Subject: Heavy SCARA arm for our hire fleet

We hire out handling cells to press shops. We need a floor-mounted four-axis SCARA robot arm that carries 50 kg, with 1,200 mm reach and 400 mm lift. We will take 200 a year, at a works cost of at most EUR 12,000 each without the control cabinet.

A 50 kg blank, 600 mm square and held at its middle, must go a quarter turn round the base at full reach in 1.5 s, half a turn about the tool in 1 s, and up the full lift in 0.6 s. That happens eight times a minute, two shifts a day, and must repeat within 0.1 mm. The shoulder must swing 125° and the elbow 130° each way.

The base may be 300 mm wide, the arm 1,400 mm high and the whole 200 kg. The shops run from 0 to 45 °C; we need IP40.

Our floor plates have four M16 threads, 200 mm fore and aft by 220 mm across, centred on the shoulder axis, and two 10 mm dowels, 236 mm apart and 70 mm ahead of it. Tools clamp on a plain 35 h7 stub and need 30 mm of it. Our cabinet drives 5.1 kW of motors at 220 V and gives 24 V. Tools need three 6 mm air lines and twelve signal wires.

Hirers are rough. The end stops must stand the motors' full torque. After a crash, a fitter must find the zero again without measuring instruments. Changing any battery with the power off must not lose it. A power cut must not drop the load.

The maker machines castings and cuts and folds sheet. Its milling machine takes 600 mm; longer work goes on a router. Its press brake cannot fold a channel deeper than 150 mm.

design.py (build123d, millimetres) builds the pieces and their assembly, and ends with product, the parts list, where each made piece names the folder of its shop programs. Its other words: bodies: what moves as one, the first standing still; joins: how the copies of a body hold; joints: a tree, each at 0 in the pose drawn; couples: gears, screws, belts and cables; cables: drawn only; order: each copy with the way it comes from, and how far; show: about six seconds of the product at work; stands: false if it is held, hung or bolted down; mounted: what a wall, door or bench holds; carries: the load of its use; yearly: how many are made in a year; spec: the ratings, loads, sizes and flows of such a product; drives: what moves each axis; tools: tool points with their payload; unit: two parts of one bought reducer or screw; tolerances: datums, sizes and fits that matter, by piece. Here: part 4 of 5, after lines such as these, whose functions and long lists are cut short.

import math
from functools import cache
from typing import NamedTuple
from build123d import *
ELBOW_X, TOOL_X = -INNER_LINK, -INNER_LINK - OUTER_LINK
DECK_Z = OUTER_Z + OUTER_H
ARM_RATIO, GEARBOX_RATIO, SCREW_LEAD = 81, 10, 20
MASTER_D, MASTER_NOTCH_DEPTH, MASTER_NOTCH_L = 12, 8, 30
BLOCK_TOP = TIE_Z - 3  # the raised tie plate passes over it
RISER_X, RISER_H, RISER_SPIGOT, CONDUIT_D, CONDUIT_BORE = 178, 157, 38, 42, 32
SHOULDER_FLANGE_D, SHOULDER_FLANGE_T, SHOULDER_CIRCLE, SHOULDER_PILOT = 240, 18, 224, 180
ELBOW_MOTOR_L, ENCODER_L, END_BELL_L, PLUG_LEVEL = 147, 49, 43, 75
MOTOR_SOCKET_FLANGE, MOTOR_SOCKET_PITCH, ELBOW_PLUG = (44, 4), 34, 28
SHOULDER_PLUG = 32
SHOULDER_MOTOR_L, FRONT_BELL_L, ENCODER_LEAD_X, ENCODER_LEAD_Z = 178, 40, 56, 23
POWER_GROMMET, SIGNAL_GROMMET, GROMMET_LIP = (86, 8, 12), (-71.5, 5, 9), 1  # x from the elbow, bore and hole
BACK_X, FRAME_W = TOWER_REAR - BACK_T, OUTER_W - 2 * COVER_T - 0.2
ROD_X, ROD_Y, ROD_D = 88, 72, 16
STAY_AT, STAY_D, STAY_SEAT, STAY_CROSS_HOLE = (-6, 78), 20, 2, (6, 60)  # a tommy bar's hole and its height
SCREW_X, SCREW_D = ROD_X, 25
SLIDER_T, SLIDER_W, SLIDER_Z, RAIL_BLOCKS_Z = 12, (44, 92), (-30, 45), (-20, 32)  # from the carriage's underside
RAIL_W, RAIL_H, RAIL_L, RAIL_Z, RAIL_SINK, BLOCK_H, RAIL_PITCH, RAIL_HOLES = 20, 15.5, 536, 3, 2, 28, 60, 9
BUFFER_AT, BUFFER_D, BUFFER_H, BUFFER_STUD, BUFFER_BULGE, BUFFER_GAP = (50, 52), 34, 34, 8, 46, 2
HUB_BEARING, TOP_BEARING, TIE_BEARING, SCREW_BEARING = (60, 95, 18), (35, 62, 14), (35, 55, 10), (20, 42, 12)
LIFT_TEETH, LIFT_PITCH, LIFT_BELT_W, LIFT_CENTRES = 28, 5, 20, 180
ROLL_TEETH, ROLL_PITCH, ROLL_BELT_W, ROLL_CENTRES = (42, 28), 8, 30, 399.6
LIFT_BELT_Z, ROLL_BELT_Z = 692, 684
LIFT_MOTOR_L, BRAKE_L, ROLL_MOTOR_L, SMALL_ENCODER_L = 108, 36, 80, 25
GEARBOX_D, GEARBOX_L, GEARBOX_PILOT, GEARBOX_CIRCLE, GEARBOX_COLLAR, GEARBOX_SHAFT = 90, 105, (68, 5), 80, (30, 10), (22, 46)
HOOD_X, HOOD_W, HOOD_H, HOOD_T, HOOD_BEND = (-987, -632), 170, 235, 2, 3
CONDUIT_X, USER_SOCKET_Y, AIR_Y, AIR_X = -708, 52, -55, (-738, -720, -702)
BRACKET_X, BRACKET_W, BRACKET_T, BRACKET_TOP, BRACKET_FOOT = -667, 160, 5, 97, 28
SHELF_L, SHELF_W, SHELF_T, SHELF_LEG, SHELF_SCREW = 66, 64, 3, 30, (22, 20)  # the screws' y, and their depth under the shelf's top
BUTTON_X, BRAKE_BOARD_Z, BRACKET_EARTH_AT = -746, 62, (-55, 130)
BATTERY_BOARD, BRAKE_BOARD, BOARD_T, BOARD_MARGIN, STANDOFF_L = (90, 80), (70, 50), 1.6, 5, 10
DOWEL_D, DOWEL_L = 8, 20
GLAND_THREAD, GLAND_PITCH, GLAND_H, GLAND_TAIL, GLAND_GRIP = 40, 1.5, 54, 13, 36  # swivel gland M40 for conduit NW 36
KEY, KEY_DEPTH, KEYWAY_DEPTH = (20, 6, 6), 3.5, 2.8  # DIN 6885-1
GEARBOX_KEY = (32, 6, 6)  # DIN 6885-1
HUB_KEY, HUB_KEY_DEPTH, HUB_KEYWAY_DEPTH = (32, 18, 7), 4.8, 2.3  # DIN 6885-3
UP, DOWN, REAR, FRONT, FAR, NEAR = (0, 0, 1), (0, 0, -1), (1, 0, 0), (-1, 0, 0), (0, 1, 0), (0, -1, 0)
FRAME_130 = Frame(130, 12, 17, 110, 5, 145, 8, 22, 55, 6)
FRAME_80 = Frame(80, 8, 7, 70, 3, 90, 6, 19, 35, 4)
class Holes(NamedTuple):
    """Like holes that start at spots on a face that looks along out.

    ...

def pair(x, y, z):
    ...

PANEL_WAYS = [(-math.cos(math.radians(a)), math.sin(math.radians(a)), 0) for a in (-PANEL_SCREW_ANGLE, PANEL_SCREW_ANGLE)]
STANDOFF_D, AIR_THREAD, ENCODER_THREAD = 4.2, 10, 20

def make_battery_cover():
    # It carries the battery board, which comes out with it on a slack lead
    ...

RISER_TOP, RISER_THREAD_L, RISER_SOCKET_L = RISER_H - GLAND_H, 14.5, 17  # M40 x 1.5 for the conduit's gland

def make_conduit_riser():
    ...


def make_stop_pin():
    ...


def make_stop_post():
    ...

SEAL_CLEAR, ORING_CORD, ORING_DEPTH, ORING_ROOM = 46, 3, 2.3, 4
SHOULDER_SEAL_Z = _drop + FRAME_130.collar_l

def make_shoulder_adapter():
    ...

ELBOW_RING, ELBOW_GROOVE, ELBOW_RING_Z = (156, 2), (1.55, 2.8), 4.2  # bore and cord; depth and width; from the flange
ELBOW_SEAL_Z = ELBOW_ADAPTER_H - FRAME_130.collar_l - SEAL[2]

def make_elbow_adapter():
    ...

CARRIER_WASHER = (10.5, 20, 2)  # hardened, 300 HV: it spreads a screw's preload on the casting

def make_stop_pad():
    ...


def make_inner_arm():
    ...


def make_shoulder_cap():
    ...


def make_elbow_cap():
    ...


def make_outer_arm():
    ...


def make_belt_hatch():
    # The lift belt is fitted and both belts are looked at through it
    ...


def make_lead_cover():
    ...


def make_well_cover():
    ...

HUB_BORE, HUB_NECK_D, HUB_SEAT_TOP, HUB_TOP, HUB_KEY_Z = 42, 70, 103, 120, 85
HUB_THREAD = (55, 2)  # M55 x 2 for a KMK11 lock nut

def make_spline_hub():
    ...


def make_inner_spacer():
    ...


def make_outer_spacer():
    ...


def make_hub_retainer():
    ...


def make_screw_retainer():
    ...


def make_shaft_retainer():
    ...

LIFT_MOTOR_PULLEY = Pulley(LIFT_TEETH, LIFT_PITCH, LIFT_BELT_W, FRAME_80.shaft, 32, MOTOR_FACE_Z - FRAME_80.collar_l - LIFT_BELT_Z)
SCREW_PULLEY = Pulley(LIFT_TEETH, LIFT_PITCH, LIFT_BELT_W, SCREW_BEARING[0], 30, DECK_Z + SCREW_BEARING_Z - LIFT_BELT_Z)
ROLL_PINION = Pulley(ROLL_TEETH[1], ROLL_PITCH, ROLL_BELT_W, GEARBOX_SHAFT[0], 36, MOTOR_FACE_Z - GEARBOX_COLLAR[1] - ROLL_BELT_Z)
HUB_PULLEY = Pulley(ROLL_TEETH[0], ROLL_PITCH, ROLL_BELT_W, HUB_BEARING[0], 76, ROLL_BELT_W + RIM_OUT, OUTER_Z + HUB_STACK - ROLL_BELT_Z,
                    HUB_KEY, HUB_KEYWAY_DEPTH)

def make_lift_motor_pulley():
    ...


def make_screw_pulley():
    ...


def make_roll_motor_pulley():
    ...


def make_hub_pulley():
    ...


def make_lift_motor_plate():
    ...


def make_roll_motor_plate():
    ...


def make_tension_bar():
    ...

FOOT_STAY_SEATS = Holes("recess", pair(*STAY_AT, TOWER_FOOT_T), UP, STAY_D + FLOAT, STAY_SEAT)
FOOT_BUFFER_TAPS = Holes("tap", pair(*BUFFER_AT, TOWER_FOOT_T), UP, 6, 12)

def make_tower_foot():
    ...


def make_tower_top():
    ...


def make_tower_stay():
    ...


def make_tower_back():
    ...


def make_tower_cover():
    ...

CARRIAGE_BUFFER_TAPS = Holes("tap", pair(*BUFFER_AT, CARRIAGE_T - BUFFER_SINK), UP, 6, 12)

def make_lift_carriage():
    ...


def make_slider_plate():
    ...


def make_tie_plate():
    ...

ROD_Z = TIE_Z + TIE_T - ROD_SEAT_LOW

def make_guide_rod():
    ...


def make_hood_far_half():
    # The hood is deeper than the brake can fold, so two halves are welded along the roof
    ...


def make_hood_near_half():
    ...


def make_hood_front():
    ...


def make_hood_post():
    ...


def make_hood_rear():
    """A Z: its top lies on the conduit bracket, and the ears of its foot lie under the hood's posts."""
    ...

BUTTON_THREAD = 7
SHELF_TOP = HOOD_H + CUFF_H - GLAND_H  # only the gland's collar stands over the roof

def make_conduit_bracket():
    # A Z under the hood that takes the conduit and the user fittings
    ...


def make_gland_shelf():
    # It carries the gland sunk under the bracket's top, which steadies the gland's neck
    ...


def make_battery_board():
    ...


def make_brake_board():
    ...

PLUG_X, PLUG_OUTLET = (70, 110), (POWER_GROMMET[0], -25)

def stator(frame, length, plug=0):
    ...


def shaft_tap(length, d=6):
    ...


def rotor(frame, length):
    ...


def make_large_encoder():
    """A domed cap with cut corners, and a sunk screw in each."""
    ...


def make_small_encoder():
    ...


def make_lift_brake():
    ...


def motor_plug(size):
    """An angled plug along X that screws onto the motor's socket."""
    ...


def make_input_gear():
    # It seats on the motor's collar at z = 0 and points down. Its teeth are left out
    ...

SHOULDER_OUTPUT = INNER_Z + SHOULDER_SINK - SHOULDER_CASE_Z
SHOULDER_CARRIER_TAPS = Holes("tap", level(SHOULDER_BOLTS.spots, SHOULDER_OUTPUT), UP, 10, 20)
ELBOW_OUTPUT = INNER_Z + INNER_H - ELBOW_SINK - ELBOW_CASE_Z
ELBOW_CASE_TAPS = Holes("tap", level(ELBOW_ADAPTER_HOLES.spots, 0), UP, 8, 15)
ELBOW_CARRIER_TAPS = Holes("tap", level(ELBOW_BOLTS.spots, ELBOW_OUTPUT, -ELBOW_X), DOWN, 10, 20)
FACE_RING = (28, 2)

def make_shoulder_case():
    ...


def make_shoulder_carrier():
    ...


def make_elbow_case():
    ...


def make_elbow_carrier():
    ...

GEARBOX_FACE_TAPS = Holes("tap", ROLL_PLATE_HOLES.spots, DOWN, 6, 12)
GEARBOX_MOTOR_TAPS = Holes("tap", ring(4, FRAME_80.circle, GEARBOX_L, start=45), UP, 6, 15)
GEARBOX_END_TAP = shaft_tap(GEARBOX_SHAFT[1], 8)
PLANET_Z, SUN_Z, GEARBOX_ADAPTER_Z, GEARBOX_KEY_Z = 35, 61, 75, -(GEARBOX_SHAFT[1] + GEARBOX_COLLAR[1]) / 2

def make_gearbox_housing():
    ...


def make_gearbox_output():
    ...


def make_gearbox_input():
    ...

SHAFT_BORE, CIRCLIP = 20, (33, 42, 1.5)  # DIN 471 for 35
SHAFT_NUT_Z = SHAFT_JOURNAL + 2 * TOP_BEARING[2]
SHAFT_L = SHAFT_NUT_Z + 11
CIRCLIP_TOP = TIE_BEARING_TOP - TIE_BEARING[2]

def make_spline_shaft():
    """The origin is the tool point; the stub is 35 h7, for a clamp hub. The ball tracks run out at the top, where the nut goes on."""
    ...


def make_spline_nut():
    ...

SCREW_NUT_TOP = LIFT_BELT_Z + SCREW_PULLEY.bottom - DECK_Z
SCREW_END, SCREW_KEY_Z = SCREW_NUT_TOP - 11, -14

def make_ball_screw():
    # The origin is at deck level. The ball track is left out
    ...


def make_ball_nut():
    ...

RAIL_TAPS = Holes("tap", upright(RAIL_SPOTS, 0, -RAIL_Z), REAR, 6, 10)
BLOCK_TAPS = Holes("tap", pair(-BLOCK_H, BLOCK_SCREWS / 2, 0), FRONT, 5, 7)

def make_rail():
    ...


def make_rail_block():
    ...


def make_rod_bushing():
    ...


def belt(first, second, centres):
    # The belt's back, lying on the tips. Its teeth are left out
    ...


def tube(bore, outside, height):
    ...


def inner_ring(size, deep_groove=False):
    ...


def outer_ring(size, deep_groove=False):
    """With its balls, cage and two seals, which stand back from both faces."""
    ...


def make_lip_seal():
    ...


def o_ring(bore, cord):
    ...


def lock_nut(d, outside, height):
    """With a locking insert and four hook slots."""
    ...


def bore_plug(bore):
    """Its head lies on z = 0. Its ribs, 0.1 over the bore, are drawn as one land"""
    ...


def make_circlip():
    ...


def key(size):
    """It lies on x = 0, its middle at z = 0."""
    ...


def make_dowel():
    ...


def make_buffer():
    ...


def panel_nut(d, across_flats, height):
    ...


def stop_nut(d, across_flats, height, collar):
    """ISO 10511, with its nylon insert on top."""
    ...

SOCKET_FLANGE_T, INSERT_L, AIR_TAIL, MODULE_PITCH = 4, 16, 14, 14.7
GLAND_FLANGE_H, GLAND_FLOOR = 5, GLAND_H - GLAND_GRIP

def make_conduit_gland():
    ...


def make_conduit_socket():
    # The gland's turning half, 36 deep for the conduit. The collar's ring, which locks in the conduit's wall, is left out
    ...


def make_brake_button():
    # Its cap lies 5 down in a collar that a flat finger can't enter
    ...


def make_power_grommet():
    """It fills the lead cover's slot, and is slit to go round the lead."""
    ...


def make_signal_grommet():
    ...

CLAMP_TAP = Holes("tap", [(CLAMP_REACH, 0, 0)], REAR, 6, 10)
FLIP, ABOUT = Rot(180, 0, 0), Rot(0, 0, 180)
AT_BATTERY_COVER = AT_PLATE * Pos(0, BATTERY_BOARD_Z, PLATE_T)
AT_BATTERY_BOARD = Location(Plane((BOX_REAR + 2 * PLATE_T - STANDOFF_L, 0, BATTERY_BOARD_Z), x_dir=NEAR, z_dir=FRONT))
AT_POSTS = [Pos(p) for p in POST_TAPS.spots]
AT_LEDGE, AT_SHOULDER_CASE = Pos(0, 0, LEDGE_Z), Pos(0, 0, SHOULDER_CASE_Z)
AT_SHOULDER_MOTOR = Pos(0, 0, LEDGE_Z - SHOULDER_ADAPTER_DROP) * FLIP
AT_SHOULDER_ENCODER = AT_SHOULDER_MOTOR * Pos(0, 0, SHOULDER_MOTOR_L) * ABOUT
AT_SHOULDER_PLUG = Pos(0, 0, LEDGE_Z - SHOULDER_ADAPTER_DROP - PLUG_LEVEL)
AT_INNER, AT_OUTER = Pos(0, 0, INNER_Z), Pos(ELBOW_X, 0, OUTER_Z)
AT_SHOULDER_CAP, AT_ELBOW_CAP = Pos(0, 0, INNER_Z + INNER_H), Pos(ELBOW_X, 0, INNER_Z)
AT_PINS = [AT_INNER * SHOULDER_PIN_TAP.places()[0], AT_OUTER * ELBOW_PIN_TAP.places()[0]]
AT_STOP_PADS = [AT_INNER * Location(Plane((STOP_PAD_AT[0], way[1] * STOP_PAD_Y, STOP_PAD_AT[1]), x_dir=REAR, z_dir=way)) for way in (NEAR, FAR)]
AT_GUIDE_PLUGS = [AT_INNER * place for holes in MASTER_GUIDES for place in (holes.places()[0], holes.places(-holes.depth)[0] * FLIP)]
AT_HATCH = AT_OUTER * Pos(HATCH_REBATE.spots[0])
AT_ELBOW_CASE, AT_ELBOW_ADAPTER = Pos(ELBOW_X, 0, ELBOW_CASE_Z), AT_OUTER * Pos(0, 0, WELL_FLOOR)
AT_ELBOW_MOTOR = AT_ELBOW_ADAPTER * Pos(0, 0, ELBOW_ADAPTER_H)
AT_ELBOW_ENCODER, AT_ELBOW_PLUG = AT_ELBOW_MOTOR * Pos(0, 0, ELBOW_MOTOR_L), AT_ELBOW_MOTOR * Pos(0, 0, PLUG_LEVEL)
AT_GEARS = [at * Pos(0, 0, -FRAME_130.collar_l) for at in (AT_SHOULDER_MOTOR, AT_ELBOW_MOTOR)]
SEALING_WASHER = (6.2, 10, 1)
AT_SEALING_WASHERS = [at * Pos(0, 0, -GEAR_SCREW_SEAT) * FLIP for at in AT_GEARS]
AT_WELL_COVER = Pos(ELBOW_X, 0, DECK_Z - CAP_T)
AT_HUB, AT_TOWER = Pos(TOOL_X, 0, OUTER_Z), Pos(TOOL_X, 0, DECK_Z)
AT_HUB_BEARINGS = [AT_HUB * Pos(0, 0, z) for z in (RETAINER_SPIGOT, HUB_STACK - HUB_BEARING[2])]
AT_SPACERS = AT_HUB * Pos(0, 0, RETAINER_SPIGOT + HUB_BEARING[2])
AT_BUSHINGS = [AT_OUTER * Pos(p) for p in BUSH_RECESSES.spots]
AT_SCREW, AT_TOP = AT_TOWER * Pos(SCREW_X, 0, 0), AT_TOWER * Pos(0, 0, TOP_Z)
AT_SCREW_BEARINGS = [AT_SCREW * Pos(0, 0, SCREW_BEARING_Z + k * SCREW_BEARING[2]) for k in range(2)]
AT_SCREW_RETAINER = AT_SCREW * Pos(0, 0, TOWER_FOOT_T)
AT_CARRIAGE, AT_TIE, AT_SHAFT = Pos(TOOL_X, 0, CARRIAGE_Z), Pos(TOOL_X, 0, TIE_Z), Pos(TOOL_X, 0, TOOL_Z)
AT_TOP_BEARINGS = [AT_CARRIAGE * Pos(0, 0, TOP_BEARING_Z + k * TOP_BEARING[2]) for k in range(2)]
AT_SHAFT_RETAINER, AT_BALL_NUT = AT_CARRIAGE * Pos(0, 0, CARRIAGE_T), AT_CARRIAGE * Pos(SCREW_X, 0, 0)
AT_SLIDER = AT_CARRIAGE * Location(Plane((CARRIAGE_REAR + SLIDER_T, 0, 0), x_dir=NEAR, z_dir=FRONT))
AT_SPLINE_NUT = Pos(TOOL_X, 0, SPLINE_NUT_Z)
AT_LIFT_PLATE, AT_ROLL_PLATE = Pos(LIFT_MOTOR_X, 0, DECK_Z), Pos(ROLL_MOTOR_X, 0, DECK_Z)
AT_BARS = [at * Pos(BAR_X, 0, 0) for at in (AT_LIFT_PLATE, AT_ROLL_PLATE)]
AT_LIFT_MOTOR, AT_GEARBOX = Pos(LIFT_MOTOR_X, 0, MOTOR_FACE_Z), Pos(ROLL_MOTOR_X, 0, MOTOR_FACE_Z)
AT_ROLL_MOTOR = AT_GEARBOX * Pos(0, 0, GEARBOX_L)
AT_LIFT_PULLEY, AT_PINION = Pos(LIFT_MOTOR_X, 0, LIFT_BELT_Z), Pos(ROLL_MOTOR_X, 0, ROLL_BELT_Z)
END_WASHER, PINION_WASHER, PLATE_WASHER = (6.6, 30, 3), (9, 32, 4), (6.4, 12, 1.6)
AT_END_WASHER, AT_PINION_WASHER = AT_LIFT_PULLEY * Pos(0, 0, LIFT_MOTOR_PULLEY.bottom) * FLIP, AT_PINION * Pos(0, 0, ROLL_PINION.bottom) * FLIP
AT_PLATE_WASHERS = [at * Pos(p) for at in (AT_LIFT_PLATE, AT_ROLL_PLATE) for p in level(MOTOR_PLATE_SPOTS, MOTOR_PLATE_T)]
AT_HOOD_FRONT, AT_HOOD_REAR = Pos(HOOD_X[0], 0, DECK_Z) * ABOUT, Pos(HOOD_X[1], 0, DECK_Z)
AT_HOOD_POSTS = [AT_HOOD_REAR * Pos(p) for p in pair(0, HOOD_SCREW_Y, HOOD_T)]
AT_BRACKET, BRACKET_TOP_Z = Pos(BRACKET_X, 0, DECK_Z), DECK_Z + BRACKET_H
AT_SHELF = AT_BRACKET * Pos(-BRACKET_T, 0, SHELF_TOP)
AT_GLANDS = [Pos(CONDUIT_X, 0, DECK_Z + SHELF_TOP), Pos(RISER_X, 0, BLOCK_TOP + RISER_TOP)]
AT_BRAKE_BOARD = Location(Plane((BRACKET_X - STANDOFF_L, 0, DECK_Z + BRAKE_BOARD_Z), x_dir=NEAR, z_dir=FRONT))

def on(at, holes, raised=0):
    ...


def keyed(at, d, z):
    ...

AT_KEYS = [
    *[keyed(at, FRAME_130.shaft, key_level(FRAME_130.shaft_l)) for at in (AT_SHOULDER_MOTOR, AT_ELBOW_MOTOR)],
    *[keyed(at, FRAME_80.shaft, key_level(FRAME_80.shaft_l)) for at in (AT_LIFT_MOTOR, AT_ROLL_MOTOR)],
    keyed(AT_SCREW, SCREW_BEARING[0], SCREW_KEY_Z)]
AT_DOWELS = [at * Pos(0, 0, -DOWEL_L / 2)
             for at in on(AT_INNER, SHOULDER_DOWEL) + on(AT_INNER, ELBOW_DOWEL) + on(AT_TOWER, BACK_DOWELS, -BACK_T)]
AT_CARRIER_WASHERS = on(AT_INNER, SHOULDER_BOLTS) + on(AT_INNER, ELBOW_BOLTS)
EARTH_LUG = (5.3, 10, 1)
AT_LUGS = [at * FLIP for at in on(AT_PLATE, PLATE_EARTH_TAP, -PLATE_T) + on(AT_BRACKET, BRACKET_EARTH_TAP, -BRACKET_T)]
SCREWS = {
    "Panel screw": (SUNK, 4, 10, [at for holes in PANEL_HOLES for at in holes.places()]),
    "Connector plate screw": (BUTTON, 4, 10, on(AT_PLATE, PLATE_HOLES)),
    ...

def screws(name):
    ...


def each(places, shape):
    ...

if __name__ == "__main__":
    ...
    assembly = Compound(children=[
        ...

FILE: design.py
        *each([at * Pos(0, 0, EARTH_LUG[2]) for at in AT_LUGS], stop_nut(5, 8, 4.7, 1.5)),  # Earth nut
        AT_BATTERY_COVER * make_battery_cover(),  # Battery cover-1
        AT_BATTERY_BOARD * make_battery_board(),  # Battery board-1
        Pos(RISER_X, 0, BLOCK_TOP) * make_conduit_riser(),  # Conduit riser-1
        *each(AT_POSTS, make_stop_post()),  # Stop post
        AT_LEDGE * make_shoulder_adapter(),  # Shoulder adapter-1
        *each([AT_LEDGE * Pos(0, 0, SHOULDER_SEAL_Z), AT_ELBOW_ADAPTER * Pos(0, 0, ELBOW_SEAL_Z)], make_lip_seal()),  # Lip seal
        AT_SHOULDER_CASE * Pos(0, 0, -ORING_DEPTH / 2) * o_ring(SHOULDER_PILOT, ORING_CORD),  # Shoulder O-ring-1
        AT_SHOULDER_MOTOR * stator(FRAME_130, SHOULDER_MOTOR_L, SHOULDER_PLUG),  # Shoulder motor stator-1
        AT_SHOULDER_MOTOR * rotor(FRAME_130, SHOULDER_MOTOR_L),  # Shoulder motor rotor-1
        AT_SHOULDER_ENCODER * make_large_encoder(),  # Shoulder encoder-1
        AT_SHOULDER_PLUG * motor_plug(SHOULDER_PLUG),  # Shoulder motor plug-1
        AT_ELBOW_PLUG * motor_plug(ELBOW_PLUG),  # Motor plug-1
        *each(AT_KEYS, key(KEY)),  # Key
        *each(AT_SEALING_WASHERS, tube(*SEALING_WASHER)),  # Sealing washer
        AT_GEARS[0] * make_input_gear(),  # Shoulder input gear-1
        AT_SHOULDER_CASE * make_shoulder_case(),  # Shoulder reducer case-1
        AT_SHOULDER_CASE * make_shoulder_carrier(),  # Shoulder reducer output-1
        *each([AT_SHOULDER_CASE * Pos(0, 0, SHOULDER_OUTPUT - 0.75), AT_ELBOW_CASE * Pos(0, 0, ELBOW_OUTPUT + 0.75)], o_ring(*FACE_RING)),  # Output O-ring
        *each(AT_DOWELS, make_dowel()),  # Dowel
        AT_INNER * make_inner_arm(),  # Inner arm-1
        *each(AT_CARRIER_WASHERS, tube(*CARRIER_WASHER)),  # Carrier washer
        AT_SHOULDER_CAP * make_shoulder_cap(),  # Shoulder cap-1
        AT_ELBOW_CAP * make_elbow_cap(),  # Elbow cap-1
        *each(AT_GUIDE_PLUGS, bore_plug(MASTER_D)),  # Guide plug
        *each(AT_PINS, make_stop_pin()),  # Stop pin
        *each(AT_STOP_PADS, make_stop_pad()),  # Stop pad
        AT_ELBOW_CASE * make_elbow_carrier(),  # Elbow reducer output-1
        AT_ELBOW_CASE * make_elbow_case(),  # Elbow reducer case-1
        AT_OUTER * make_outer_arm(),  # Outer arm-1
        AT_HATCH * make_belt_hatch(),  # Belt hatch-1
        AT_ELBOW_ADAPTER * make_elbow_adapter(),  # Elbow adapter-1
        *each([AT_ELBOW_ADAPTER * Pos(0, 0, -ELBOW_RING_Z), AT_ELBOW_CASE * Pos(0, 0, ELBOW_RING_Z)], o_ring(*ELBOW_RING)),  # Elbow O-ring
        AT_ELBOW_MOTOR * stator(FRAME_130, ELBOW_MOTOR_L, ELBOW_PLUG),  # Elbow motor stator-1
        AT_ELBOW_MOTOR * rotor(FRAME_130, ELBOW_MOTOR_L),  # Elbow motor rotor-1
        AT_ELBOW_ENCODER * make_large_encoder(),  # Elbow encoder-1
        AT_GEARS[1] * make_input_gear(),  # Elbow input gear-1
        AT_WELL_COVER * make_well_cover(),  # Well cover-1
        AT_WELL_COVER * make_lead_cover(),  # Lead cover-1
        AT_WELL_COVER * make_power_grommet(),  # Power grommet-1
        AT_WELL_COVER * Pos(SIGNAL_GROMMET[0], 0, 0) * make_signal_grommet(),  # Signal grommet-1
        *each(AT_HUB_BEARINGS, outer_ring(HUB_BEARING)),  # Hub bearing outer ring
        *each(AT_HUB_BEARINGS, inner_ring(HUB_BEARING)),  # Hub bearing inner ring
        AT_SPACERS * make_outer_spacer(),  # Outer spacer-1
        AT_SPACERS * make_inner_spacer(),  # Inner spacer-1
        AT_HUB * FLIP * make_hub_retainer(),  # Hub retainer-1
        AT_HUB * make_spline_hub(),  # Spline hub-1
        AT_HUB * Pos(HUB_BEARING[0] / 2 - HUB_KEY_DEPTH, 0, HUB_KEY_Z) * key(HUB_KEY),  # Hub key-1
        Pos(TOOL_X, 0, ROLL_BELT_Z) * make_hub_pulley(),  # Hub pulley-1
        Pos(TOOL_X, 0, ROLL_BELT_Z + HUB_PULLEY.top) * lock_nut(HUB_THREAD[0], 75, 11),  # Hub lock nut-1
        *each(AT_BUSHINGS, make_rod_bushing()),  # Rod bushing
        AT_ROLL_PLATE * make_roll_motor_plate(),  # Roll motor plate-1
        AT_GEARBOX * make_gearbox_housing(),  # Roll gearbox housing-1
        AT_GEARBOX * make_gearbox_output(),  # Roll gearbox output-1
        AT_GEARBOX * make_gearbox_input(),  # Roll gearbox input-1
        AT_ROLL_MOTOR * stator(FRAME_80, ROLL_MOTOR_L),  # Roll motor stator-1
        AT_ROLL_MOTOR * rotor(FRAME_80, ROLL_MOTOR_L),  # Roll motor rotor-1
        AT_ROLL_MOTOR * Pos(0, 0, ROLL_MOTOR_L) * make_small_encoder(),  # Roll encoder-1
        keyed(AT_GEARBOX, GEARBOX_SHAFT[0], GEARBOX_KEY_Z) * key(GEARBOX_KEY),  # Gearbox key-1
        AT_PINION * make_roll_motor_pulley(),  # Roll motor pulley-1
        Pos(TOOL_X, 0, ROLL_BELT_Z) * belt(HUB_PULLEY, ROLL_PINION, ROLL_CENTRES),  # Roll belt-1
        AT_LIFT_PLATE * make_lift_motor_plate(),  # Lift motor plate-1
        AT_LIFT_MOTOR * stator(FRAME_80, LIFT_MOTOR_L),  # Lift motor stator-1
        AT_LIFT_MOTOR * rotor(FRAME_80, LIFT_MOTOR_L),  # Lift motor rotor-1
        AT_LIFT_MOTOR * Pos(0, 0, LIFT_MOTOR_L) * make_lift_brake(),  # Lift brake-1
        AT_LIFT_MOTOR * Pos(0, 0, LIFT_MOTOR_L + BRAKE_L) * make_small_encoder(),  # Lift encoder-1
        AT_LIFT_PULLEY * make_lift_motor_pulley(),  # Lift motor pulley-1
        Pos(TOOL_X + SCREW_X, 0, LIFT_BELT_Z) * belt(SCREW_PULLEY, LIFT_MOTOR_PULLEY, LIFT_CENTRES),  # Lift belt-1
        AT_END_WASHER * tube(*END_WASHER),  # End washer-1
        AT_PINION_WASHER * tube(*PINION_WASHER),  # Pinion washer-1
        *each(AT_PLATE_WASHERS, tube(*PLATE_WASHER)),  # Plate washer
        *each(AT_BARS, make_tension_bar()),  # Tension bar
        AT_TOWER * make_tower_foot(),  # Tower foot-1
        AT_TOWER * make_tower_back(),  # Tower back-1
        AT_TOP * make_tower_top(),  # Tower top-1
        *each(on(AT_TOWER, FOOT_STAY_SEATS, -STAY_SEAT), make_tower_stay()),  # Tower stay
        AT_TOWER * make_tower_cover(),  # Tower cover-1
        *each(on(AT_TOWER, FOOT_BUFFER_TAPS) + on(AT_CARRIAGE, CARRIAGE_BUFFER_TAPS), make_buffer()),  # Lift buffer
        AT_TOWER * Pos(BACK_X + RAIL_SINK, 0, RAIL_Z) * make_rail(),  # Lift rail-1
        *each([AT_CARRIAGE * Pos(BACK_X + RAIL_SINK, 0, z) for z in RAIL_BLOCKS_Z], make_rail_block()),  # Lift rail block
        *each(AT_SCREW_BEARINGS, outer_ring(SCREW_BEARING)),  # Thrust bearing outer ring
        *each(AT_SCREW_BEARINGS, inner_ring(SCREW_BEARING)),  # Thrust bearing inner ring
        AT_TOP * Pos(SCREW_X, 0, 0) * outer_ring(SCREW_BEARING, deep_groove=True),  # Steady bearing outer ring-1
        AT_TOP * Pos(SCREW_X, 0, 0) * inner_ring(SCREW_BEARING, deep_groove=True),  # Steady bearing inner ring-1
        AT_SCREW_RETAINER * make_screw_retainer(),  # Screw retainer-1
        AT_SCREW * make_ball_screw(),  # Ball screw-1
        AT_BALL_NUT * make_ball_nut(),  # Ball nut-1
        Pos(TOOL_X + SCREW_X, 0, LIFT_BELT_Z) * make_screw_pulley(),  # Screw pulley-1
        AT_SCREW * Pos(0, 0, SCREW_NUT_TOP) * FLIP * lock_nut(17, 28, 9),  # Screw lock nut-1
        AT_CARRIAGE * make_lift_carriage(),  # Lift carriage-1
        AT_SLIDER * make_slider_plate(),  # Slider plate-1
        *each(AT_TOP_BEARINGS, outer_ring(TOP_BEARING)),  # Shaft bearing outer ring
        *each(AT_TOP_BEARINGS, inner_ring(TOP_BEARING)),  # Shaft bearing inner ring
        AT_SHAFT_RETAINER * make_shaft_retainer(),  # Shaft retainer-1
        AT_SHAFT * make_spline_shaft(),  # Spline shaft-1
        AT_SPLINE_NUT * make_spline_nut(),  # Spline nut-1
        AT_SHAFT * Pos(0, 0, SHAFT_NUT_Z) * lock_nut(35, 52, 9),  # Shaft lock nut-1
        AT_SHAFT * Pos(0, 0, SHAFT_L) * bore_plug(SHAFT_BORE),  # Bore plug-1
        *each([Pos(p) for p in pair(TOOL_X + ROD_X, ROD_Y, ROD_Z)], make_guide_rod()),  # Guide rod
        AT_TIE * make_tie_plate(),  # Tie plate-1
        AT_SHAFT * Pos(0, 0, CIRCLIP_TOP) * outer_ring(TIE_BEARING, deep_groove=True),  # Tie bearing outer ring-1
        AT_SHAFT * Pos(0, 0, CIRCLIP_TOP) * inner_ring(TIE_BEARING, deep_groove=True),  # Tie bearing inner ring-1
        AT_SHAFT * Pos(0, 0, CIRCLIP_TOP - CIRCLIP[2]) * make_circlip(),  # Circlip-1
        AT_BRACKET * make_conduit_bracket(),  # Conduit bracket-1
        AT_SHELF * make_gland_shelf(),  # Gland shelf-1
        *each(AT_GLANDS, make_conduit_gland()),  # Conduit gland
        *each(AT_GLANDS, make_conduit_socket()),  # Conduit socket
        AT_GLANDS[0] * Pos(0, 0, -SHELF_T) * FLIP * panel_nut(GLAND_THREAD, 46, 6),  # Gland nut-1
        Pos(BUTTON_X, 0, BRACKET_TOP_Z) * make_brake_button(),  # Brake release button-1
        Pos(BUTTON_X, 0, BRACKET_TOP_Z - BRACKET_T) * FLIP * panel_nut(BUTTON_THREAD, 10, 2),  # Button nut-1
        AT_BRAKE_BOARD * make_brake_board(),  # Brake board-1
        Pos(HOOD_X[0], 0, DECK_Z) * make_hood_near_half(),  # Hood near half-1
        Pos(HOOD_X[0], 0, DECK_Z) * make_hood_far_half(),  # Hood far half-1
        AT_HOOD_FRONT * make_hood_front(),  # Hood front-1
        *each(AT_HOOD_POSTS, make_hood_post()),  # Hood post
        AT_HOOD_REAR * make_hood_rear(),  # Hood rear-1
        *screws("Panel screw"),  # Panel screw
        *screws("Connector plate screw"),  # Connector plate screw
        *screws("Battery cover screw"),  # Battery cover screw
        *screws("Motor socket screw"),  # Motor socket screw
        *screws("User socket screw"),  # User socket screw
        *screws("Board screw"),  # Board screw
        *screws("Earth screw"),  # Earth screw
        *screws("Clamp screw, thread lock"),  # Clamp screw, thread lock
        *screws("Shelf screw, thread lock"),  # Shelf screw, thread lock
        *screws("Riser set screw, thread lock"),  # Riser set screw, thread lock
        *screws("Post screw"),  # Post screw
        *screws("Pin screw"),  # Pin screw
        *screws("Stop pad screw, thread lock"),  # Stop pad screw, thread lock
        *screws("Shoulder motor screw"),  # Shoulder motor screw
        *screws("Elbow motor screw"),  # Elbow motor screw
        *screws("Gear screw, thread lock"),  # Gear screw, thread lock
        *screws("Grease plug, thread sealant"),  # Grease plug, thread sealant
        *screws("Shoulder case screw"),  # Shoulder case screw
        *screws("Shoulder carrier screw"),  # Shoulder carrier screw
        *screws("Elbow carrier screw"),  # Elbow carrier screw
        *screws("Shoulder cap screw"),  # Shoulder cap screw
        *screws("Elbow cap screw"),  # Elbow cap screw
        *screws("Elbow case screw"),  # Elbow case screw
        *screws("Well cover screw"),  # Well cover screw
        *screws("Hatch screw"),  # Hatch screw
        *screws("Hub retainer screw"),  # Hub retainer screw
        *screws("Screw retainer screw"),  # Screw retainer screw
        *screws("Shaft retainer screw"),  # Shaft retainer screw
        *screws("Bushing screw, thread lock"),  # Bushing screw, thread lock
        *screws("Spline nut screw, thread lock"),  # Spline nut screw, thread lock
        *screws("Tower bolt"),  # Tower bolt
        *screws("Tower back screw"),  # Tower back screw
        *screws("Tower top screw"),  # Tower top screw
        *screws("Stay screw"),  # Stay screw
        *screws("Rail screw"),  # Rail screw
        *screws("Block screw"),  # Block screw
        *screws("Slider screw"),  # Slider screw
        *screws("Ball nut screw"),  # Ball nut screw
        *screws("Upper rod screw"),  # Upper rod screw
        *screws("Lower rod screw"),  # Lower rod screw
        *screws("Lift motor screw"),  # Lift motor screw
        *screws("Roll motor screw"),  # Roll motor screw
        *screws("Gearbox screw"),  # Gearbox screw
        *screws("Pulley screw, thread lock"),  # Pulley screw, thread lock
        *screws("Pinion screw, thread lock"),  # Pinion screw, thread lock
        *screws("Motor plate screw"),  # Motor plate screw
        *screws("Tension bar screw"),  # Tension bar screw
        *screws("Draw screw"),  # Draw screw
        *screws("Bracket screw, thread lock"),  # Bracket screw, thread lock
        *screws("Hood screw"),  # Hood screw
        *screws("Hood post screw"),  # Hood post screw
        *screws("Tower cover screw"),  # Tower cover screw
    ])


# ================================================================ The product
WHITE, ALU, IRON = "#f1f1ef paint", "aluminium 6061-T6", "cast iron"
SHEET, CASTING = "aluminium 5052-H32", "aluminium A356"
SHOULDER_MOTOR = "AC servo motor 2 kW 220 V, 6.4 N m, 3000 rpm rated and 5000 top, frame 130, with 23-bit absolute encoder"
ELBOW_MOTOR = "AC servo motor 1.5 kW 220 V, 4.8 N m, 3000 rpm rated and 5000 top, frame 130, with 23-bit absolute encoder"
LIFT_MOTOR = "AC servo motor 1 kW 220 V, 3.2 N m, 3000 rpm, frame 80, with 23-bit absolute encoder and 24 V brake 5 N m"
ROLL_MOTOR = "AC servo motor 600 W 220 V, 1.9 N m, 3000 rpm, frame 80, with 23-bit absolute encoder"
SHOULDER_REDUCER = f"cycloidal reducer size 110, {ARM_RATIO}:1, with angular-contact main bearings and input gear"
ELBOW_REDUCER = f"cycloidal reducer size 40, {ARM_RATIO}:1, with angular-contact main bearings and input gear"
GEARBOX = "planetary gearbox size 90, 10:1, with tapered roller output bearings for 3200 N radial"
BALL_SCREW = "ground ball screw 25 x 20 with preloaded nut, ends machined"
BALL_SPLINE = "ball spline 40, hollow, with flanged nut, ends machined"
RAIL = "profile rail size 20, tapped from below, with two short blocks"
GLAND = "swivel gland M40 x 1.5 with a locking socket for 42 mm conduit"


def made(name, material, finish, **more):
    return {name: {"folder": name.lower().replace(" ", "_"), "material": material, "finish": finish, **more}}


def bought(name, unit, finish, grams, *threads, material="steel", **more):
    listed = [t for item in threads for t in (item.threads() if isinstance(item, Holes) else [item])]
    return {name: {"bought": unit, "finish": finish, "material": material, "grams": grams, **({"threads": listed} if listed else {}), **more}}


def thread(male, d, pitch, start, end):
    start, end = [(0, 0, p) if isinstance(p, (int, float)) else p for p in (start, end)]
    return {"male": male, "d": d, "pitch": pitch, "from": list(start), "to": list(end)}


def bearing(name, unit, grams):
    return {**bought(f"{name} outer ring", unit, "steel", round(0.65 * grams)), **bought(f"{name} inner ring", unit, "steel", round(0.35 * grams))}


def stub_thread(size):
    return thread(True, size, 1, (PLUG_X[0] + 10, 0, PLUG_LEVEL), (PLUG_X[0] - 1, 0, PLUG_LEVEL))


def plug_thread(size):
    return thread(False, size, 1, (PLUG_X[0], 0, 0), (PLUG_X[0] + 10, 0, 0))


def pulley_name(size):
    return f"toothed pulley HTD {size.teeth}-{size.pitch}M-{size.belt_w}, two flanges, bored {size.bore} H7 with keyway"


BLACK = "#1c1c1e paint"
PIECES = {
    **made("Pedestal", IRON, WHITE),
    **made("Access panel", SHEET, WHITE),
    **made("Connector plate", "steel DC01", WHITE),
    **made("Battery cover", "steel DC01", WHITE),
    **made("Conduit riser", ALU, "#1c1c1e anodised aluminium"),
    **made("Stop post", "alloy steel 42CrMo4", "brass"),
    **made("Stop pin", "alloy steel 42CrMo4", "brass"),
    **made("Stop pad", "alloy steel 42CrMo4", "brass"),
    **made("Shoulder adapter", ALU, "aluminium"),
    **made("Inner arm", CASTING, WHITE),
    **made("Shoulder cap", SHEET, WHITE),
    **made("Elbow cap", SHEET, WHITE),
    **made("Outer arm", CASTING, WHITE),
    **made("Belt hatch", SHEET, WHITE),
    **made("Elbow adapter", ALU, "aluminium"),
    **made("Well cover", SHEET, WHITE),
    **made("Lead cover", SHEET, WHITE),
    **made("Spline hub", "steel C45", "chrome"),
    **made("Inner spacer", "steel C45", "steel"),
    **made("Outer spacer", "steel C45", "steel"),
    **made("Hub retainer", "steel C45", "chrome"),
    **made("Screw retainer", "steel C45", "blackened steel"),
    **made("Shaft retainer", "steel C45", "blackened steel"),
    **made("Lift motor plate", "mild steel S235", "zinc steel"),
    **made("Roll motor plate", "mild steel S235", "zinc steel"),
    **made("Tension bar", ALU, "aluminium"),
    **made("Tower foot", ALU, "aluminium"),
    **made("Tower back", ALU, WHITE),
    **made("Tower top", ALU, WHITE),
    **made("Tower stay", ALU, "aluminium"),
    **made("Tower cover", SHEET, WHITE),
    **made("Lift carriage", ALU, "aluminium"),
    **made("Slider plate", ALU, "aluminium"),
    **made("Tie plate", ALU, "aluminium"),
    **made("Guide rod", "hardened shaft steel", "steel"),
    **made("Conduit bracket", "mild steel S235", WHITE),
    **made("Gland shelf", "steel DC01", "zinc steel"),
    **made("Hood near half", SHEET, WHITE),
    **made("Hood far half", SHEET, WHITE),
    **made("Hood front", SHEET, WHITE),
    **made("Hood post", SHEET, WHITE),
    **made("Hood rear", SHEET, WHITE),
    **made("Battery board", "FR4", "green plastic"),
    **made("Brake board", "FR4", "green plastic"),
    **bought("Shoulder motor stator", SHOULDER_MOTOR, BLACK, 6200, stub_thread(SHOULDER_PLUG)),
    **bought("Shoulder motor rotor", SHOULDER_MOTOR, "steel", 2400, shaft_tap(FRAME_130.shaft_l)),
    **bought("Shoulder encoder", SHOULDER_MOTOR, BLACK, 400, material="aluminium"),
    **bought("Elbow motor stator", ELBOW_MOTOR, BLACK, 4500, stub_thread(ELBOW_PLUG)),
    **bought("Elbow motor rotor", ELBOW_MOTOR, "steel", 1700, shaft_tap(FRAME_130.shaft_l)),
    **bought("Elbow encoder", ELBOW_MOTOR, BLACK, 400, material="aluminium"),
    **bought("Lift motor stator", LIFT_MOTOR, BLACK, 1900),
    **bought("Lift motor rotor", LIFT_MOTOR, "steel", 800, shaft_tap(FRAME_80.shaft_l)),
    **bought("Lift brake", LIFT_MOTOR, BLACK, 700),
    **bought("Lift encoder", LIFT_MOTOR, BLACK, 150, material="aluminium"),
    **bought("Roll motor stator", ROLL_MOTOR, BLACK, 1400),
    **bought("Roll motor rotor", ROLL_MOTOR, "steel", 600),
    **bought("Roll encoder", ROLL_MOTOR, BLACK, 150, material="aluminium"),
    **bought("Shoulder reducer case", SHOULDER_REDUCER, "#d9d9d7 paint", 6500, material="cast iron"),
    **bought("Shoulder reducer output", SHOULDER_REDUCER, "steel", 10900, SHOULDER_CARRIER_TAPS),
    **bought("Shoulder input gear", SHOULDER_REDUCER, "steel", 480),
    **bought("Elbow reducer case", ELBOW_REDUCER, "#c4c4c2 paint", 3000, ELBOW_CASE_TAPS, material="cast iron"),
    **bought("Elbow reducer output", ELBOW_REDUCER, "steel", 6300, ELBOW_CARRIER_TAPS),
    **bought("Elbow input gear", ELBOW_REDUCER, "steel", 480),
    **bought("Roll gearbox housing", GEARBOX, "aluminium", 2300, GEARBOX_FACE_TAPS, GEARBOX_MOTOR_TAPS),
    **bought("Roll gearbox output", GEARBOX, "steel", 950, GEARBOX_END_TAP),
    **bought("Roll gearbox input", GEARBOX, "steel", 250),
    **bought("Ball screw", BALL_SCREW, "steel", 1950, thread(True, 17, 1, SCREW_END, SCREW_NUT_TOP + 1)),
    **bought("Ball nut", BALL_SCREW, "steel", 620),
    **bought("Spline shaft", BALL_SPLINE, "chrome", 5800, thread(True, 35, 1.5, SHAFT_L, SHAFT_NUT_Z - 1)),
    **bought("Spline nut", BALL_SPLINE, "chrome", 1700),
    **bought("Lift rail", RAIL, "steel", 1110, RAIL_TAPS),
    **bought("Lift rail block", RAIL, "steel", 150, BLOCK_TAPS),
    **bought("Rod bushing", "flanged linear ball bushing LMF16LUU", "steel", 205),
    **bearing("Hub bearing", "sealed angular-contact ball bearing 7012-2RS, greased for life, one of a matched pair, 60 x 95 x 18", 420),
    **bearing("Shaft bearing", "sealed angular-contact ball bearing 7007-2RS, greased for life, one of a matched pair, 35 x 62 x 14", 155),
    **bearing("Thrust bearing", "sealed angular-contact ball bearing 7004-2RS, greased for life, one of a matched pair, 20 x 42 x 12", 68),
    **bearing("Steady bearing", "sealed ball bearing 6004-2RS, 20 x 42 x 12", 68),
    **bearing("Tie bearing", "sealed ball bearing 6907-2RS, 35 x 55 x 10", 75),
    **bought("Hub lock nut", "lock nut KMK11, M55 x 2, self-locking", "steel", 150, thread(False, *HUB_THREAD, 0, 11)),
    **bought("Shaft lock nut", "lock nut KMK7, M35 x 1.5, self-locking", "steel", 65, thread(False, 35, 1.5, 0, 9)),
    **bought("Screw lock nut", "lock nut KMK3, M17 x 1, self-locking", "steel", 22, thread(False, 17, 1, 0, 9)),
    **bought("Circlip", "circlip DIN 471 35 x 1.5", "blackened steel", 5, material="spring steel", flexible=True),
    **bought("Key", "parallel key DIN 6885 6 x 6 x 20", "steel", 5),
    **bought("Gearbox key", "parallel key DIN 6885 6 x 6 x 32", "steel", 9),
    **bought("Hub key", "parallel key DIN 6885-3 18 x 7 x 32", "steel", 28),
    **bought("End washer", "shaft end washer 6.6 x 30 x 3", "zinc steel", 16),
    **bought("Pinion washer", "shaft end washer 9 x 32 x 4", "zinc steel", 23),
    **bought("Hub pulley", pulley_name(HUB_PULLEY), "blackened steel", 1790),
    **bought("Roll motor pulley", pulley_name(ROLL_PINION), "blackened steel", 970),
    **bought("Lift motor pulley", pulley_name(LIFT_MOTOR_PULLEY), "anodised aluminium", 100, material="aluminium"),
    **bought("Screw pulley", pulley_name(SCREW_PULLEY), "anodised aluminium", 95, material="aluminium"),
    **bought("Roll belt", "high-torque toothed belt HTD 1080-8M-30, 8 mm pitch, aramid cords, 2000 N working pull", "black rubber", 180, material="rubber CR"),
    **bought("Lift belt", "toothed belt HTD 500-5M-20, 5 mm pitch", "black rubber", 35, material="rubber CR"),
    **bought("Lip seal", "radial shaft seal 40 x 55 x 8 NBR", "black rubber", 14, material="rubber NBR"),
    **bought("Lift buffer", "elastomer buffer 34 x 34 with M6 stud, 45 J in 14 mm", "black rubber", 42, thread(True, 6, 1, 0, -BUFFER_STUD), material="TPU"),
    **bought("Power grommet", "slit rubber edge grommet 8 x 12", "black rubber", 1.5, material="rubber EPDM"),
    **bought("Signal grommet", "slit rubber grommet 5 x 9 x 12.5", "black rubber", 0.5, material="rubber EPDM"),
    **bought("Bore plug", "ribbed plug for a 20 mm bore", "black plastic", 2, material="LDPE"),
    **bought("Guide plug", "ribbed plug for a 12 mm bore", "#f1f1ef plastic", 0.5, material="LDPE"),
    **bought("Sealing washer", "sealing washer DIN 7603 6 x 10 x 1", "copper", 0.4, material="copper"),

    **bought("Harness clamp", "rubber-lined clamp 20 to 25 with M6 boss", "zinc steel", 30, CLAMP_TAP),
    **bought("Motor socket", "modular heavy-duty connector 16B, 12 poles 690 V 40 A, 12 poles 10 A and earth, bulkhead housing", "#55585c paint", 360,
             material="aluminium"),
    **bought("Encoder socket", "circular connector M20, 19 poles, keyed", "black plastic", 35, thread(True, ENCODER_THREAD, 1, 0, -10), material="PA6"),
    **bought("Encoder socket nut", "panel nut M20 x 1", "black plastic", 1, thread(False, ENCODER_THREAD, 1, 0, 4), material="PA6"),
    **bought("User socket", "heavy-duty connector 3A, 12 poles 50 V 5 A, bulkhead housing", "black plastic", 45, material="PA6"),
    **bought("Shoulder motor plug", "angled motor plug M32, 4 poles 500 V 50 A, keyed", BLACK, 100, plug_thread(SHOULDER_PLUG), material="aluminium"),
    **bought("Motor plug", "angled motor plug M28, 4 poles 500 V 25 A, keyed", BLACK, 70, plug_thread(ELBOW_PLUG), material="aluminium"),
    **bought("Air fitting", "bulkhead push-in fitting for 6 mm tube, M10 x 1", "brass", 18, thread(True, AIR_THREAD, 1, 0, -AIR_TAIL), material="brass"),
    **bought("Air fitting nut", "panel nut M10 x 1", "brass", 2, thread(False, AIR_THREAD, 1, 0, 3), material="brass"),
    **bought("Conduit gland", GLAND, "black plastic", 17, thread(True, GLAND_THREAD, GLAND_PITCH, 0, -GLAND_TAIL), material="PA6"),
    **bought("Conduit socket", GLAND, "black plastic", 32, material="PA6"),
    **bought("Gland nut", "gland nut M40 x 1.5", "black plastic", 6, thread(False, GLAND_THREAD, GLAND_PITCH, 0, 6), material="PA6"),
    **bought("Brake release button", "momentary push button 24 V 2 A, M7, with guard collar", "nickel", 9, thread(True, BUTTON_THREAD, 0.75, 0, -8), material="brass"),
    **bought("Button nut", "panel nut M7 x 0.75", "nickel", 1, thread(False, BUTTON_THREAD, 0.75, 0, 2), material="brass"),
    **bought("Earth lug", "ring terminal M5 for 2.5 mm2", "tin", 0.6, material="copper"),
    "Shoulder O-ring": {"bought": f"ORING {SHOULDER_PILOT}x{ORING_CORD}", "material": "rubber NBR"},
    "Elbow O-ring": {"bought": f"ORING {ELBOW_RING[0]}x{ELBOW_RING[1]}", "material": "rubber NBR"},
    "Output O-ring": {"bought": f"ORING {FACE_RING[0]}x{FACE_RING[1]}", "material": "rubber NBR"},
    "Dowel": {"bought": f"ISO2338 {DOWEL_D}x{DOWEL_L}"},
    "Socket nut": {"bought": "ISO10511 M4"},
    "Earth nut": {"bought": "ISO7040 M5"},
    "Plate washer": {"bought": "ISO7089 M6"},
    "Carrier washer": {"bought": "ISO7089 M10"},
    "Standoff": {"bought": f"STANDOFF M3x{STANDOFF_L}"},
    **{name: {"bought": f"{standard} M{d}x{length}", "finish": "zinc steel" if name in ("Panel screw", "Tower cover screw") else "blackened steel"}
       for name, (standard, d, length, _) in SCREWS.items()},
}


def copies(*names):
    """A screw's name stands for all its copies, another name for its first, and (name, numbers...) for those."""
    listed = []
    for name in names:
        name, *numbers = name if isinstance(name, tuple) else (name,)
        listed += [f"{name}-{k}" for k in numbers or range(1, len(SCREWS[name][3]) + 1 if name in SCREWS else 2)]
    return listed


def put(way, travel, *names):
    return {"put": copies(*names), "from": list(way), "travel": travel}


def first(*names):
    return {"put": copies(*names)}


def bench(name, way, travel, *steps):
    """A group that is built aside and then fitted."""
    return [{"group": name, "steps": list(steps)}, {"put": ["@" + name], "from": list(way), "travel": travel}]


def rings(name, number=1):
    return (f"{name} outer ring", number), (f"{name} inner ring", number)


BODIES = {
    "base": [],
    "shoulder rotor": copies("Shoulder motor rotor", "Shoulder input gear", ("Key", 1), ("Sealing washer", 1), ("Gear screw, thread lock", 1)),
    "inner arm": copies(
        "Inner arm", "Shoulder reducer output", "Elbow reducer output", "Shoulder cap", "Elbow cap", "Shoulder carrier screw", "Elbow carrier screw",
        "Shoulder cap screw", "Elbow cap screw", ("Stop pin", 1), ("Pin screw", 1), ("Dowel", 1, 2), ("Output O-ring", 1, 2),
        ("Grease plug, thread sealant", 2, 3), ("Carrier washer", *range(1, 21)), ("Guide plug", 1, 2, 3, 4),
        ("Stop pad", 1, 2), "Stop pad screw, thread lock"),
    "outer arm": copies(
        "Outer arm", "Elbow reducer case", "Elbow adapter", ("Elbow O-ring", 1, 2), ("Lip seal", 2), ("Grease plug, thread sealant", 4), "Elbow case screw",
        "Elbow motor stator", "Elbow encoder", "Elbow motor screw", "Motor plug", "Well cover", "Well cover screw", ("Stop pin", 2), ("Pin screw", 2),
        ("Hub bearing outer ring", 1, 2), "Outer spacer", "Hub retainer", "Hub retainer screw", ("Rod bushing", 1, 2), "Bushing screw, thread lock",
        "Roll motor plate", "Roll gearbox housing", "Gearbox screw", "Roll motor stator", "Roll encoder", "Roll motor screw", "Roll belt",
        "Lift motor plate", "Lift motor stator", "Lift brake", "Lift encoder", "Lift motor screw", "Lift belt", ("Plate washer", *range(1, 9)),
        "Motor plate screw", ("Tension bar", 1, 2), "Tension bar screw", "Draw screw", "Tower foot", "Tower back", "Tower top", "Tower cover", "Tower bolt",
        ("Tower stay", 1, 2), "Stay screw", "Tower back screw", "Tower top screw", "Tower cover screw", ("Dowel", 3, 4, 5, 6),
        ("Lift buffer", 1, 2), "Lift rail", "Rail screw",
        ("Thrust bearing outer ring", 1, 2), "Steady bearing outer ring", "Screw retainer", "Screw retainer screw", "Conduit bracket",
        "Bracket screw, thread lock", "Conduit gland", "Gland nut", "Brake release button", "Button nut", "Brake board", ("Standoff", 5, 6, 7, 8),
        ("Board screw", 5, 6, 7, 8), ("User socket", 2), ("User socket screw", 3, 4), ("Air fitting", 4, 5, 6), ("Earth screw", 2), ("Earth lug", 2),
        "Hood near half", "Hood far half", "Hood front", "Hood rear", "Hood screw", "Lead cover", "Power grommet", "Signal grommet",
        ("Hood post", 1, 2), "Hood post screw", "Belt hatch", "Hatch screw",
        ("Air fitting nut", 4, 5, 6), ("Earth nut", 2), ("Harness clamp", 2), ("Clamp screw, thread lock", 2), "Gland shelf", "Shelf screw, thread lock"),
    "elbow rotor": copies("Elbow motor rotor", "Elbow input gear", ("Key", 2), ("Sealing washer", 2), ("Gear screw, thread lock", 2)),
    "lift frame": copies(
        "Lift carriage", "Slider plate", ("Lift rail block", 1, 2), "Block screw", "Slider screw", "Ball nut", "Ball nut screw", ("Shaft bearing outer ring", 1, 2),
        "Shaft retainer", "Shaft retainer screw", ("Guide rod", 1, 2), "Upper rod screw", "Lower rod screw", "Tie plate", "Tie bearing outer ring",
        ("Lift buffer", 3, 4)),
    "tool shaft": copies("Spline shaft", ("Shaft bearing inner ring", 1, 2), "Shaft lock nut", "Tie bearing inner ring", "Circlip", "Bore plug"),
    "spline hub": copies(
        "Spline hub", "Spline nut", "Spline nut screw, thread lock", ("Hub bearing inner ring", 1, 2), "Inner spacer", "Hub key", "Hub pulley",
        "Hub lock nut"),
    "ball screw": copies("Ball screw", ("Thrust bearing inner ring", 1, 2), "Steady bearing inner ring", ("Key", 5), "Screw pulley", "Screw lock nut"),
    "lift rotor": copies("Lift motor rotor", ("Key", 3), "Lift motor pulley", "End washer", "Pulley screw, thread lock"),
    "gearbox output": copies("Roll gearbox output", "Gearbox key", "Roll motor pulley", "Pinion washer", "Pinion screw, thread lock"),
    "roll rotor": copies("Roll motor rotor", "Roll gearbox input", ("Key", 4)),
    "arm swivel": copies(("Conduit socket", 1)),
    "base swivel": copies(("Conduit socket", 2)),
}

# It is built on a stand, high enough for the spline shaft and the guide rods to go in from below.
ORDER = [
    first("Pedestal"),
    *bench("shoulder drive", UP, 320,
           first("Shoulder adapter"), put(DOWN, 20, ("Lip seal", 1)), put(DOWN, 15, ("Grease plug, thread sealant", 1)), put(UP, 10, "Shoulder O-ring"),
           *bench("shoulder motor", DOWN, 100,
                  first("Shoulder motor stator", "Shoulder motor rotor", "Shoulder encoder"), put(REAR, 10, ("Key", 1)), put(UP, 60, "Shoulder input gear"),
                  put(UP, 20, ("Sealing washer", 1)), put(UP, 60, ("Gear screw, thread lock", 1))),
           put(DOWN, 200, "Shoulder motor screw")),
    put(UP, 90, "Shoulder reducer case", "Shoulder reducer output"), put(UP, 90, "Shoulder case screw"),
    put(REAR, 160, "Shoulder motor plug"),
    put(UP, 15, ("Output O-ring", 1), ("Dowel", 1)),
    *bench("inner arm", UP, 60, first("Inner arm"), put(DOWN, 40, ("Stop pin", 1)), put(DOWN, 90, ("Pin screw", 1)),
           put(NEAR, 10, ("Stop pad", 1)), put(NEAR, 15, ("Stop pad screw, thread lock", 1, 2)),
           put(FAR, 10, ("Stop pad", 2)), put(FAR, 15, ("Stop pad screw, thread lock", 3, 4))),
    put(UP, 120, ("Carrier washer", *range(1, 13))), put(UP, 160, "Shoulder carrier screw", ("Grease plug, thread sealant", 2)),
    put(UP, 10, "Shoulder cap"), put(UP, 15, "Shoulder cap screw"),
    *bench("elbow reducer", UP, 30,
           first("Elbow reducer case", "Elbow reducer output"), put(DOWN, 15, ("Output O-ring", 2), ("Dowel", 2)), put(UP, 25, ("Elbow O-ring", 2))),
    put(DOWN, 120, ("Carrier washer", *range(13, 21))), put(DOWN, 160, "Elbow carrier screw", ("Grease plug, thread sealant", 3)),
    put(DOWN, 10, "Elbow cap"), put(DOWN, 15, "Elbow cap screw"),
    *bench("outer arm", UP, 60,
           first("Outer arm"), put(DOWN, 70, *rings("Hub bearing", 2)), put(DOWN, 60, "Outer spacer", "Inner spacer"), put(DOWN, 30, *rings("Hub bearing", 1)),
           put(DOWN, 10, "Hub retainer"), put(DOWN, 15, "Hub retainer screw"), put(DOWN, 130, "Spline hub"), put(REAR, 10, "Hub key"), put(UP, 70, "Hub pulley"),
           put(UP, 20, "Hub lock nut"), put(DOWN, 80, ("Rod bushing", 1, 2)), put(DOWN, 20, "Bushing screw, thread lock"), put(DOWN, 40, ("Stop pin", 2)),
           put(DOWN, 90, ("Pin screw", 2))),
    *bench("elbow adapter", UP, 100, first("Elbow adapter"), put(UP, 20, ("Lip seal", 2)), put(DOWN, 15, "Elbow O-ring"), put(UP, 15, ("Grease plug, thread sealant", 4))),
    put(UP, 110, "Elbow case screw"),
    *bench("elbow motor", UP, 150,
           first("Elbow motor stator", "Elbow motor rotor", "Elbow encoder"), put(REAR, 10, ("Key", 2)), put(DOWN, 60, "Elbow input gear"),
           put(DOWN, 20, ("Sealing washer", 2)), put(DOWN, 60, ("Gear screw, thread lock", 2))),
    put(UP, 170, "Elbow motor screw"),
    *bench("roll drive", UP, 60,
           first("Roll motor plate"), put(UP, 50, "Roll gearbox housing", "Roll gearbox output", "Roll gearbox input"), put(DOWN, 20, "Gearbox screw"),
           put(REAR, 10, "Gearbox key"), put(DOWN, 50, "Roll motor pulley"), put(DOWN, 10, "Pinion washer"), put(DOWN, 30, "Pinion screw, thread lock"),
           *bench("roll motor", UP, 45, first("Roll motor stator", "Roll motor rotor", "Roll encoder"), put(REAR, 10, ("Key", 4))),
           put(UP, 120, "Roll motor screw")),
    {"put": copies("Roll belt"), "in_place": "threaded"},  # an endless belt, dropped over both flanges with the unbolted drive slid 30 forward
    put(UP, 20, ("Tension bar", 2)), put(UP, 30, ("Tension bar screw", 3, 4)), put(REAR, 35, ("Draw screw", 2)),
    put(UP, 10, ("Plate washer", 5, 6, 7, 8)), put(UP, 25, ("Motor plate screw", 5, 6, 7, 8)),
    *bench("tower", UP, 60,
           first("Lift rail", ("Lift rail block", 1, 2)), put(FRONT, 20, "Slider plate"), put(FRONT, 25, "Block screw"), put(FRONT, 20, "Lift carriage"),
           put(REAR, 30, "Slider screw"), put(UP, 40, *rings("Shaft bearing", 1)), put(UP, 25, *rings("Shaft bearing", 2)), put(UP, 10, "Shaft retainer"),
           put(UP, 15, "Shaft retainer screw"), put(UP, 25, ("Lift buffer", 3, 4)), put(DOWN, 90, "Ball screw", "Ball nut"),
           *bench("tower foot", DOWN, 90,
                  first("Tower foot"), put(UP, 35, *rings("Thrust bearing", 1)), put(UP, 25, *rings("Thrust bearing", 2)), put(UP, 10, "Screw retainer"),
                  put(UP, 15, "Screw retainer screw", ("Lift buffer", 1, 2))),
           put(REAR, 10, ("Key", 5)), put(DOWN, 50, "Screw pulley"), put(DOWN, 15, "Screw lock nut"),
           put(REAR, 20, "Tower back"), put(REAR, 40, "Tower back screw", "Rail screw"), put(REAR, 35, ("Dowel", 3, 4)),
           put(UP, 520, ("Tower stay", 1, 2)), put(DOWN, 45, ("Stay screw", 1, 2)),
           put(DOWN, 30, "Ball nut screw")),  # tightened with the carriage run down near the thrust bearings
    put(DOWN, 830, "Spline shaft", "Spline nut"), put(DOWN, 40, "Spline nut screw, thread lock"), put(UP, 20, "Shaft lock nut"), put(UP, 15, "Bore plug"),
    put(UP, 50, "Tower bolt"),  # tightened with the lift down, where the spline sets the tower's place
    put(DOWN, 750, ("Guide rod", 1, 2)), put(UP, 40, "Upper rod screw"),  # tightened with the lift down
    put(DOWN, 70, "Tie plate"), put(DOWN, 60, *rings("Tie bearing")), put(DOWN, 50, "Circlip"), put(DOWN, 40, "Lower rod screw"),  # tightened with the lift up
    put(UP, 20, *rings("Steady bearing")), put(UP, 50, "Tower top"), put(UP, 35, ("Stay screw", 3, 4)),
    put(REAR, 40, "Tower top screw"), put(REAR, 35, ("Dowel", 5, 6)),
    *bench("lift drive", UP, 60,
           first("Lift motor plate"), put(UP, 45, "Lift motor stator", "Lift motor rotor", "Lift brake", "Lift encoder"), put(UP, 180, "Lift motor screw"),
           put(REAR, 10, ("Key", 3)), put(DOWN, 45, "Lift motor pulley"), put(DOWN, 10, "End washer"), put(DOWN, 30, "Pulley screw, thread lock"),
           put(REAR, 20, ("Tension bar", 1)), put(REAR, 35, ("Draw screw", 1))),
    {"put": copies("Lift belt"), "in_place": "threaded"},  # an endless belt, hung on through the hatch with the drive slid forward
    put(UP, 30, ("Tension bar screw", 1, 2)), put(UP, 10, ("Plate washer", 1, 2, 3, 4)), put(UP, 25, ("Motor plate screw", 1, 2, 3, 4)),
    {"put": copies("Belt hatch"), "path": [[0, 0, -10], [150, 0, 0]]}, {"put": copies("Hatch screw"), "path": [[0, 0, -15], [150, 0, 0]]},  # in over the tie plate
    *bench("conduit bracket", UP, 40,
           first("Conduit bracket"), put(REAR, 15, ("Standoff", 5, 6, 7, 8)), put(FRONT, 10, "Brake board"), put(FRONT, 10, ("Board screw", 5, 6, 7, 8)),
           put(REAR, 20, ("Earth screw", 2)), put(FRONT, 12, ("Earth lug", 2)), put(FRONT, 12, ("Earth nut", 2)),
           put(FRONT, 10, "Gland shelf"), put(REAR, 15, "Shelf screw, thread lock"),  # tightened once the gland's neck turns free in the top
           put(UP, 45, "Conduit gland", "Conduit socket"), put(UP, 25, "Brake release button", ("User socket", 2), ("Air fitting", 4, 5, 6)),
           put(DOWN, 20, "Gland nut", "Button nut", ("Air fitting nut", 4, 5, 6)), put(UP, 35, ("User socket screw", 3, 4)),
           put(DOWN, 20, ("Harness clamp", 2)), put(REAR, 15, ("Clamp screw, thread lock", 2))),
    put(UP, 20, "Bracket screw, thread lock"),
    put(UP, 30, "Conduit riser"), put(REAR, 25, "Riser set screw, thread lock"), put(UP, 20, ("Conduit gland", 2), ("Conduit socket", 2)),
    *bench("connector plate", REAR, 60,
           first("Connector plate"), put(REAR, 20, ("Earth screw", 1)), put(FRONT, 14, ("Earth lug", 1)), put(FRONT, 14, ("Earth nut", 1)),
           put(REAR, 25, "Motor socket", "Encoder socket", ("User socket", 1), ("Air fitting", 1, 2, 3)),
           put(REAR, 35, "Motor socket screw", ("User socket screw", 1, 2)),
           put(FRONT, 20, ("Socket nut", 1, 2, 3, 4), "Encoder socket nut", ("Air fitting nut", 1, 2, 3), ("Harness clamp", 1)),
           put(REAR, 15, ("Clamp screw, thread lock", 1))),
    put(REAR, 15, "Connector plate screw"),
    *bench("battery cover", REAR, 40,
           first("Battery cover"), put(REAR, 15, ("Standoff", 1, 2, 3, 4)), put(FRONT, 10, "Battery board"), put(FRONT, 10, ("Board screw", 1, 2, 3, 4))),
    put(REAR, 15, "Battery cover screw"),
    put(REAR, 20, "Motor plug"),
    *bench("well cover", UP, 170, first("Well cover"), put(UP, 10, "Signal grommet")),
    {"group": "lead cover", "steps": [first("Lead cover"), put(FRONT, 30, "Power grommet")]}, {"put": ["@lead cover"], "path": [[0, 0, 5], [50, 0, 0]]},
    put(UP, 15, "Well cover screw"),
    put(UP, 30, ("Stop post", 1, 2)), put(UP, 65, "Post screw"),
    put(FRONT, 40, "Access panel"), put(PANEL_WAYS[0], 15, ("Panel screw", 1, 2, 3)), put(PANEL_WAYS[1], 15, ("Panel screw", 4, 5, 6)),
    put(UP, 12, ("Guide plug", 1)), put(DOWN, 12, ("Guide plug", 2, 3)), {"put": copies(("Guide plug", 4)), "path": [[0, 0, 10], [60, 0, 0]]},  # after mastering
    put(UP, 240, "Hood rear"), put(UP, 15, ("Hood screw", 3, 4)),
    *bench("motor hood", UP, 290,
           first("Hood near half"), put(FAR, 10, "Hood far half"), put(FRONT, 10, "Hood front"), put(REAR, 10, ("Hood post", 1, 2))),
    put(UP, 20, ("Hood screw", 1, 2), "Hood post screw"),
    put(FRONT, 300, "Tower cover"), put(NEAR, 15, ("Tower cover screw", *range(1, 8))), put(FAR, 15, ("Tower cover screw", *range(8, 15))),
]

JOINS = [
    ["Hood near half-1", "Hood far half-1", "weld"],  # TIG butt and corner seams, dressed flush
    *[[half, end, "weld"] for k, half in enumerate(copies("Hood near half", "Hood far half"), 1) for end in copies("Hood front", ("Hood post", k))],
    ["Power grommet-1", "Lead cover-1", "snap"], ["Signal grommet-1", "Well cover-1", "snap"],
    ["Bore plug-1", "Spline shaft-1", "press"], *[[plug, "Inner arm-1", "press"] for plug in copies(("Guide plug", 1, 2, 3, 4))],
    # Seals, m6 dowels and the k5 journal bring their own grip, and are drawn at their nominal size
    ["Steady bearing inner ring-1", "Ball screw-1", "press"],
    ["Lip seal-1", "Shoulder adapter-1", "press"], ["Lip seal-2", "Elbow adapter-1", "press"],
    *[[f"Dowel-{k}", host, "press"] for k, host in enumerate(copies("Shoulder reducer output", "Elbow reducer output") + ["Tower back-1"] * 4, 1)],
    *[[f"Standoff-{k}", "Battery cover-1" if k < 5 else "Conduit bracket-1", "press"] for k in range(1, 9)],  # self-clinching
]

# ---------------------------------------------------------------- Harness
# The loom is made up on the bench in its conduit, glands and riser; its crimped contacts go down into the pedestal and snap into the sockets.
# The conduit is locked 36 deep in each gland's socket, which turns with it, and the clamps behind take the loom's pull.
# It hangs free between the two glands; its arch is listed on the inner arm so that it follows
CONDUIT_PATH = [  # body, x, z and slope in degrees from +X
    *[("base", RISER_X, BLOCK_TOP + RISER_TOP + z, 90) for z in (GLAND_FLOOR, GLAND_H)], ("base", 179, 730, 90), ("base", 144, 865, 119),
    ("inner arm", 3, 1009, 140), ("inner arm", -227, 1155, 157), ("inner arm", -498, 1205, 183), ("outer arm", -680, 1123, 238),
    *[("outer arm", CONDUIT_X, DECK_Z + SHELF_TOP + z, 270) for z in (GLAND_H, GLAND_FLOOR)]]


def conduit(across=0, y=0):
    """The way along the conduit, so far off its middle."""
    points = []
    for body, x, z, slope in CONDUIT_PATH:
        dx, dz = math.cos(math.radians(slope)), math.sin(math.radians(slope))
        points.append([body, [x + across * dz, y, z - across * dx], [dx, 0, dz]])
    return points


def base(*points):
    return [["base", list(p), list(way)] for p, way in points]
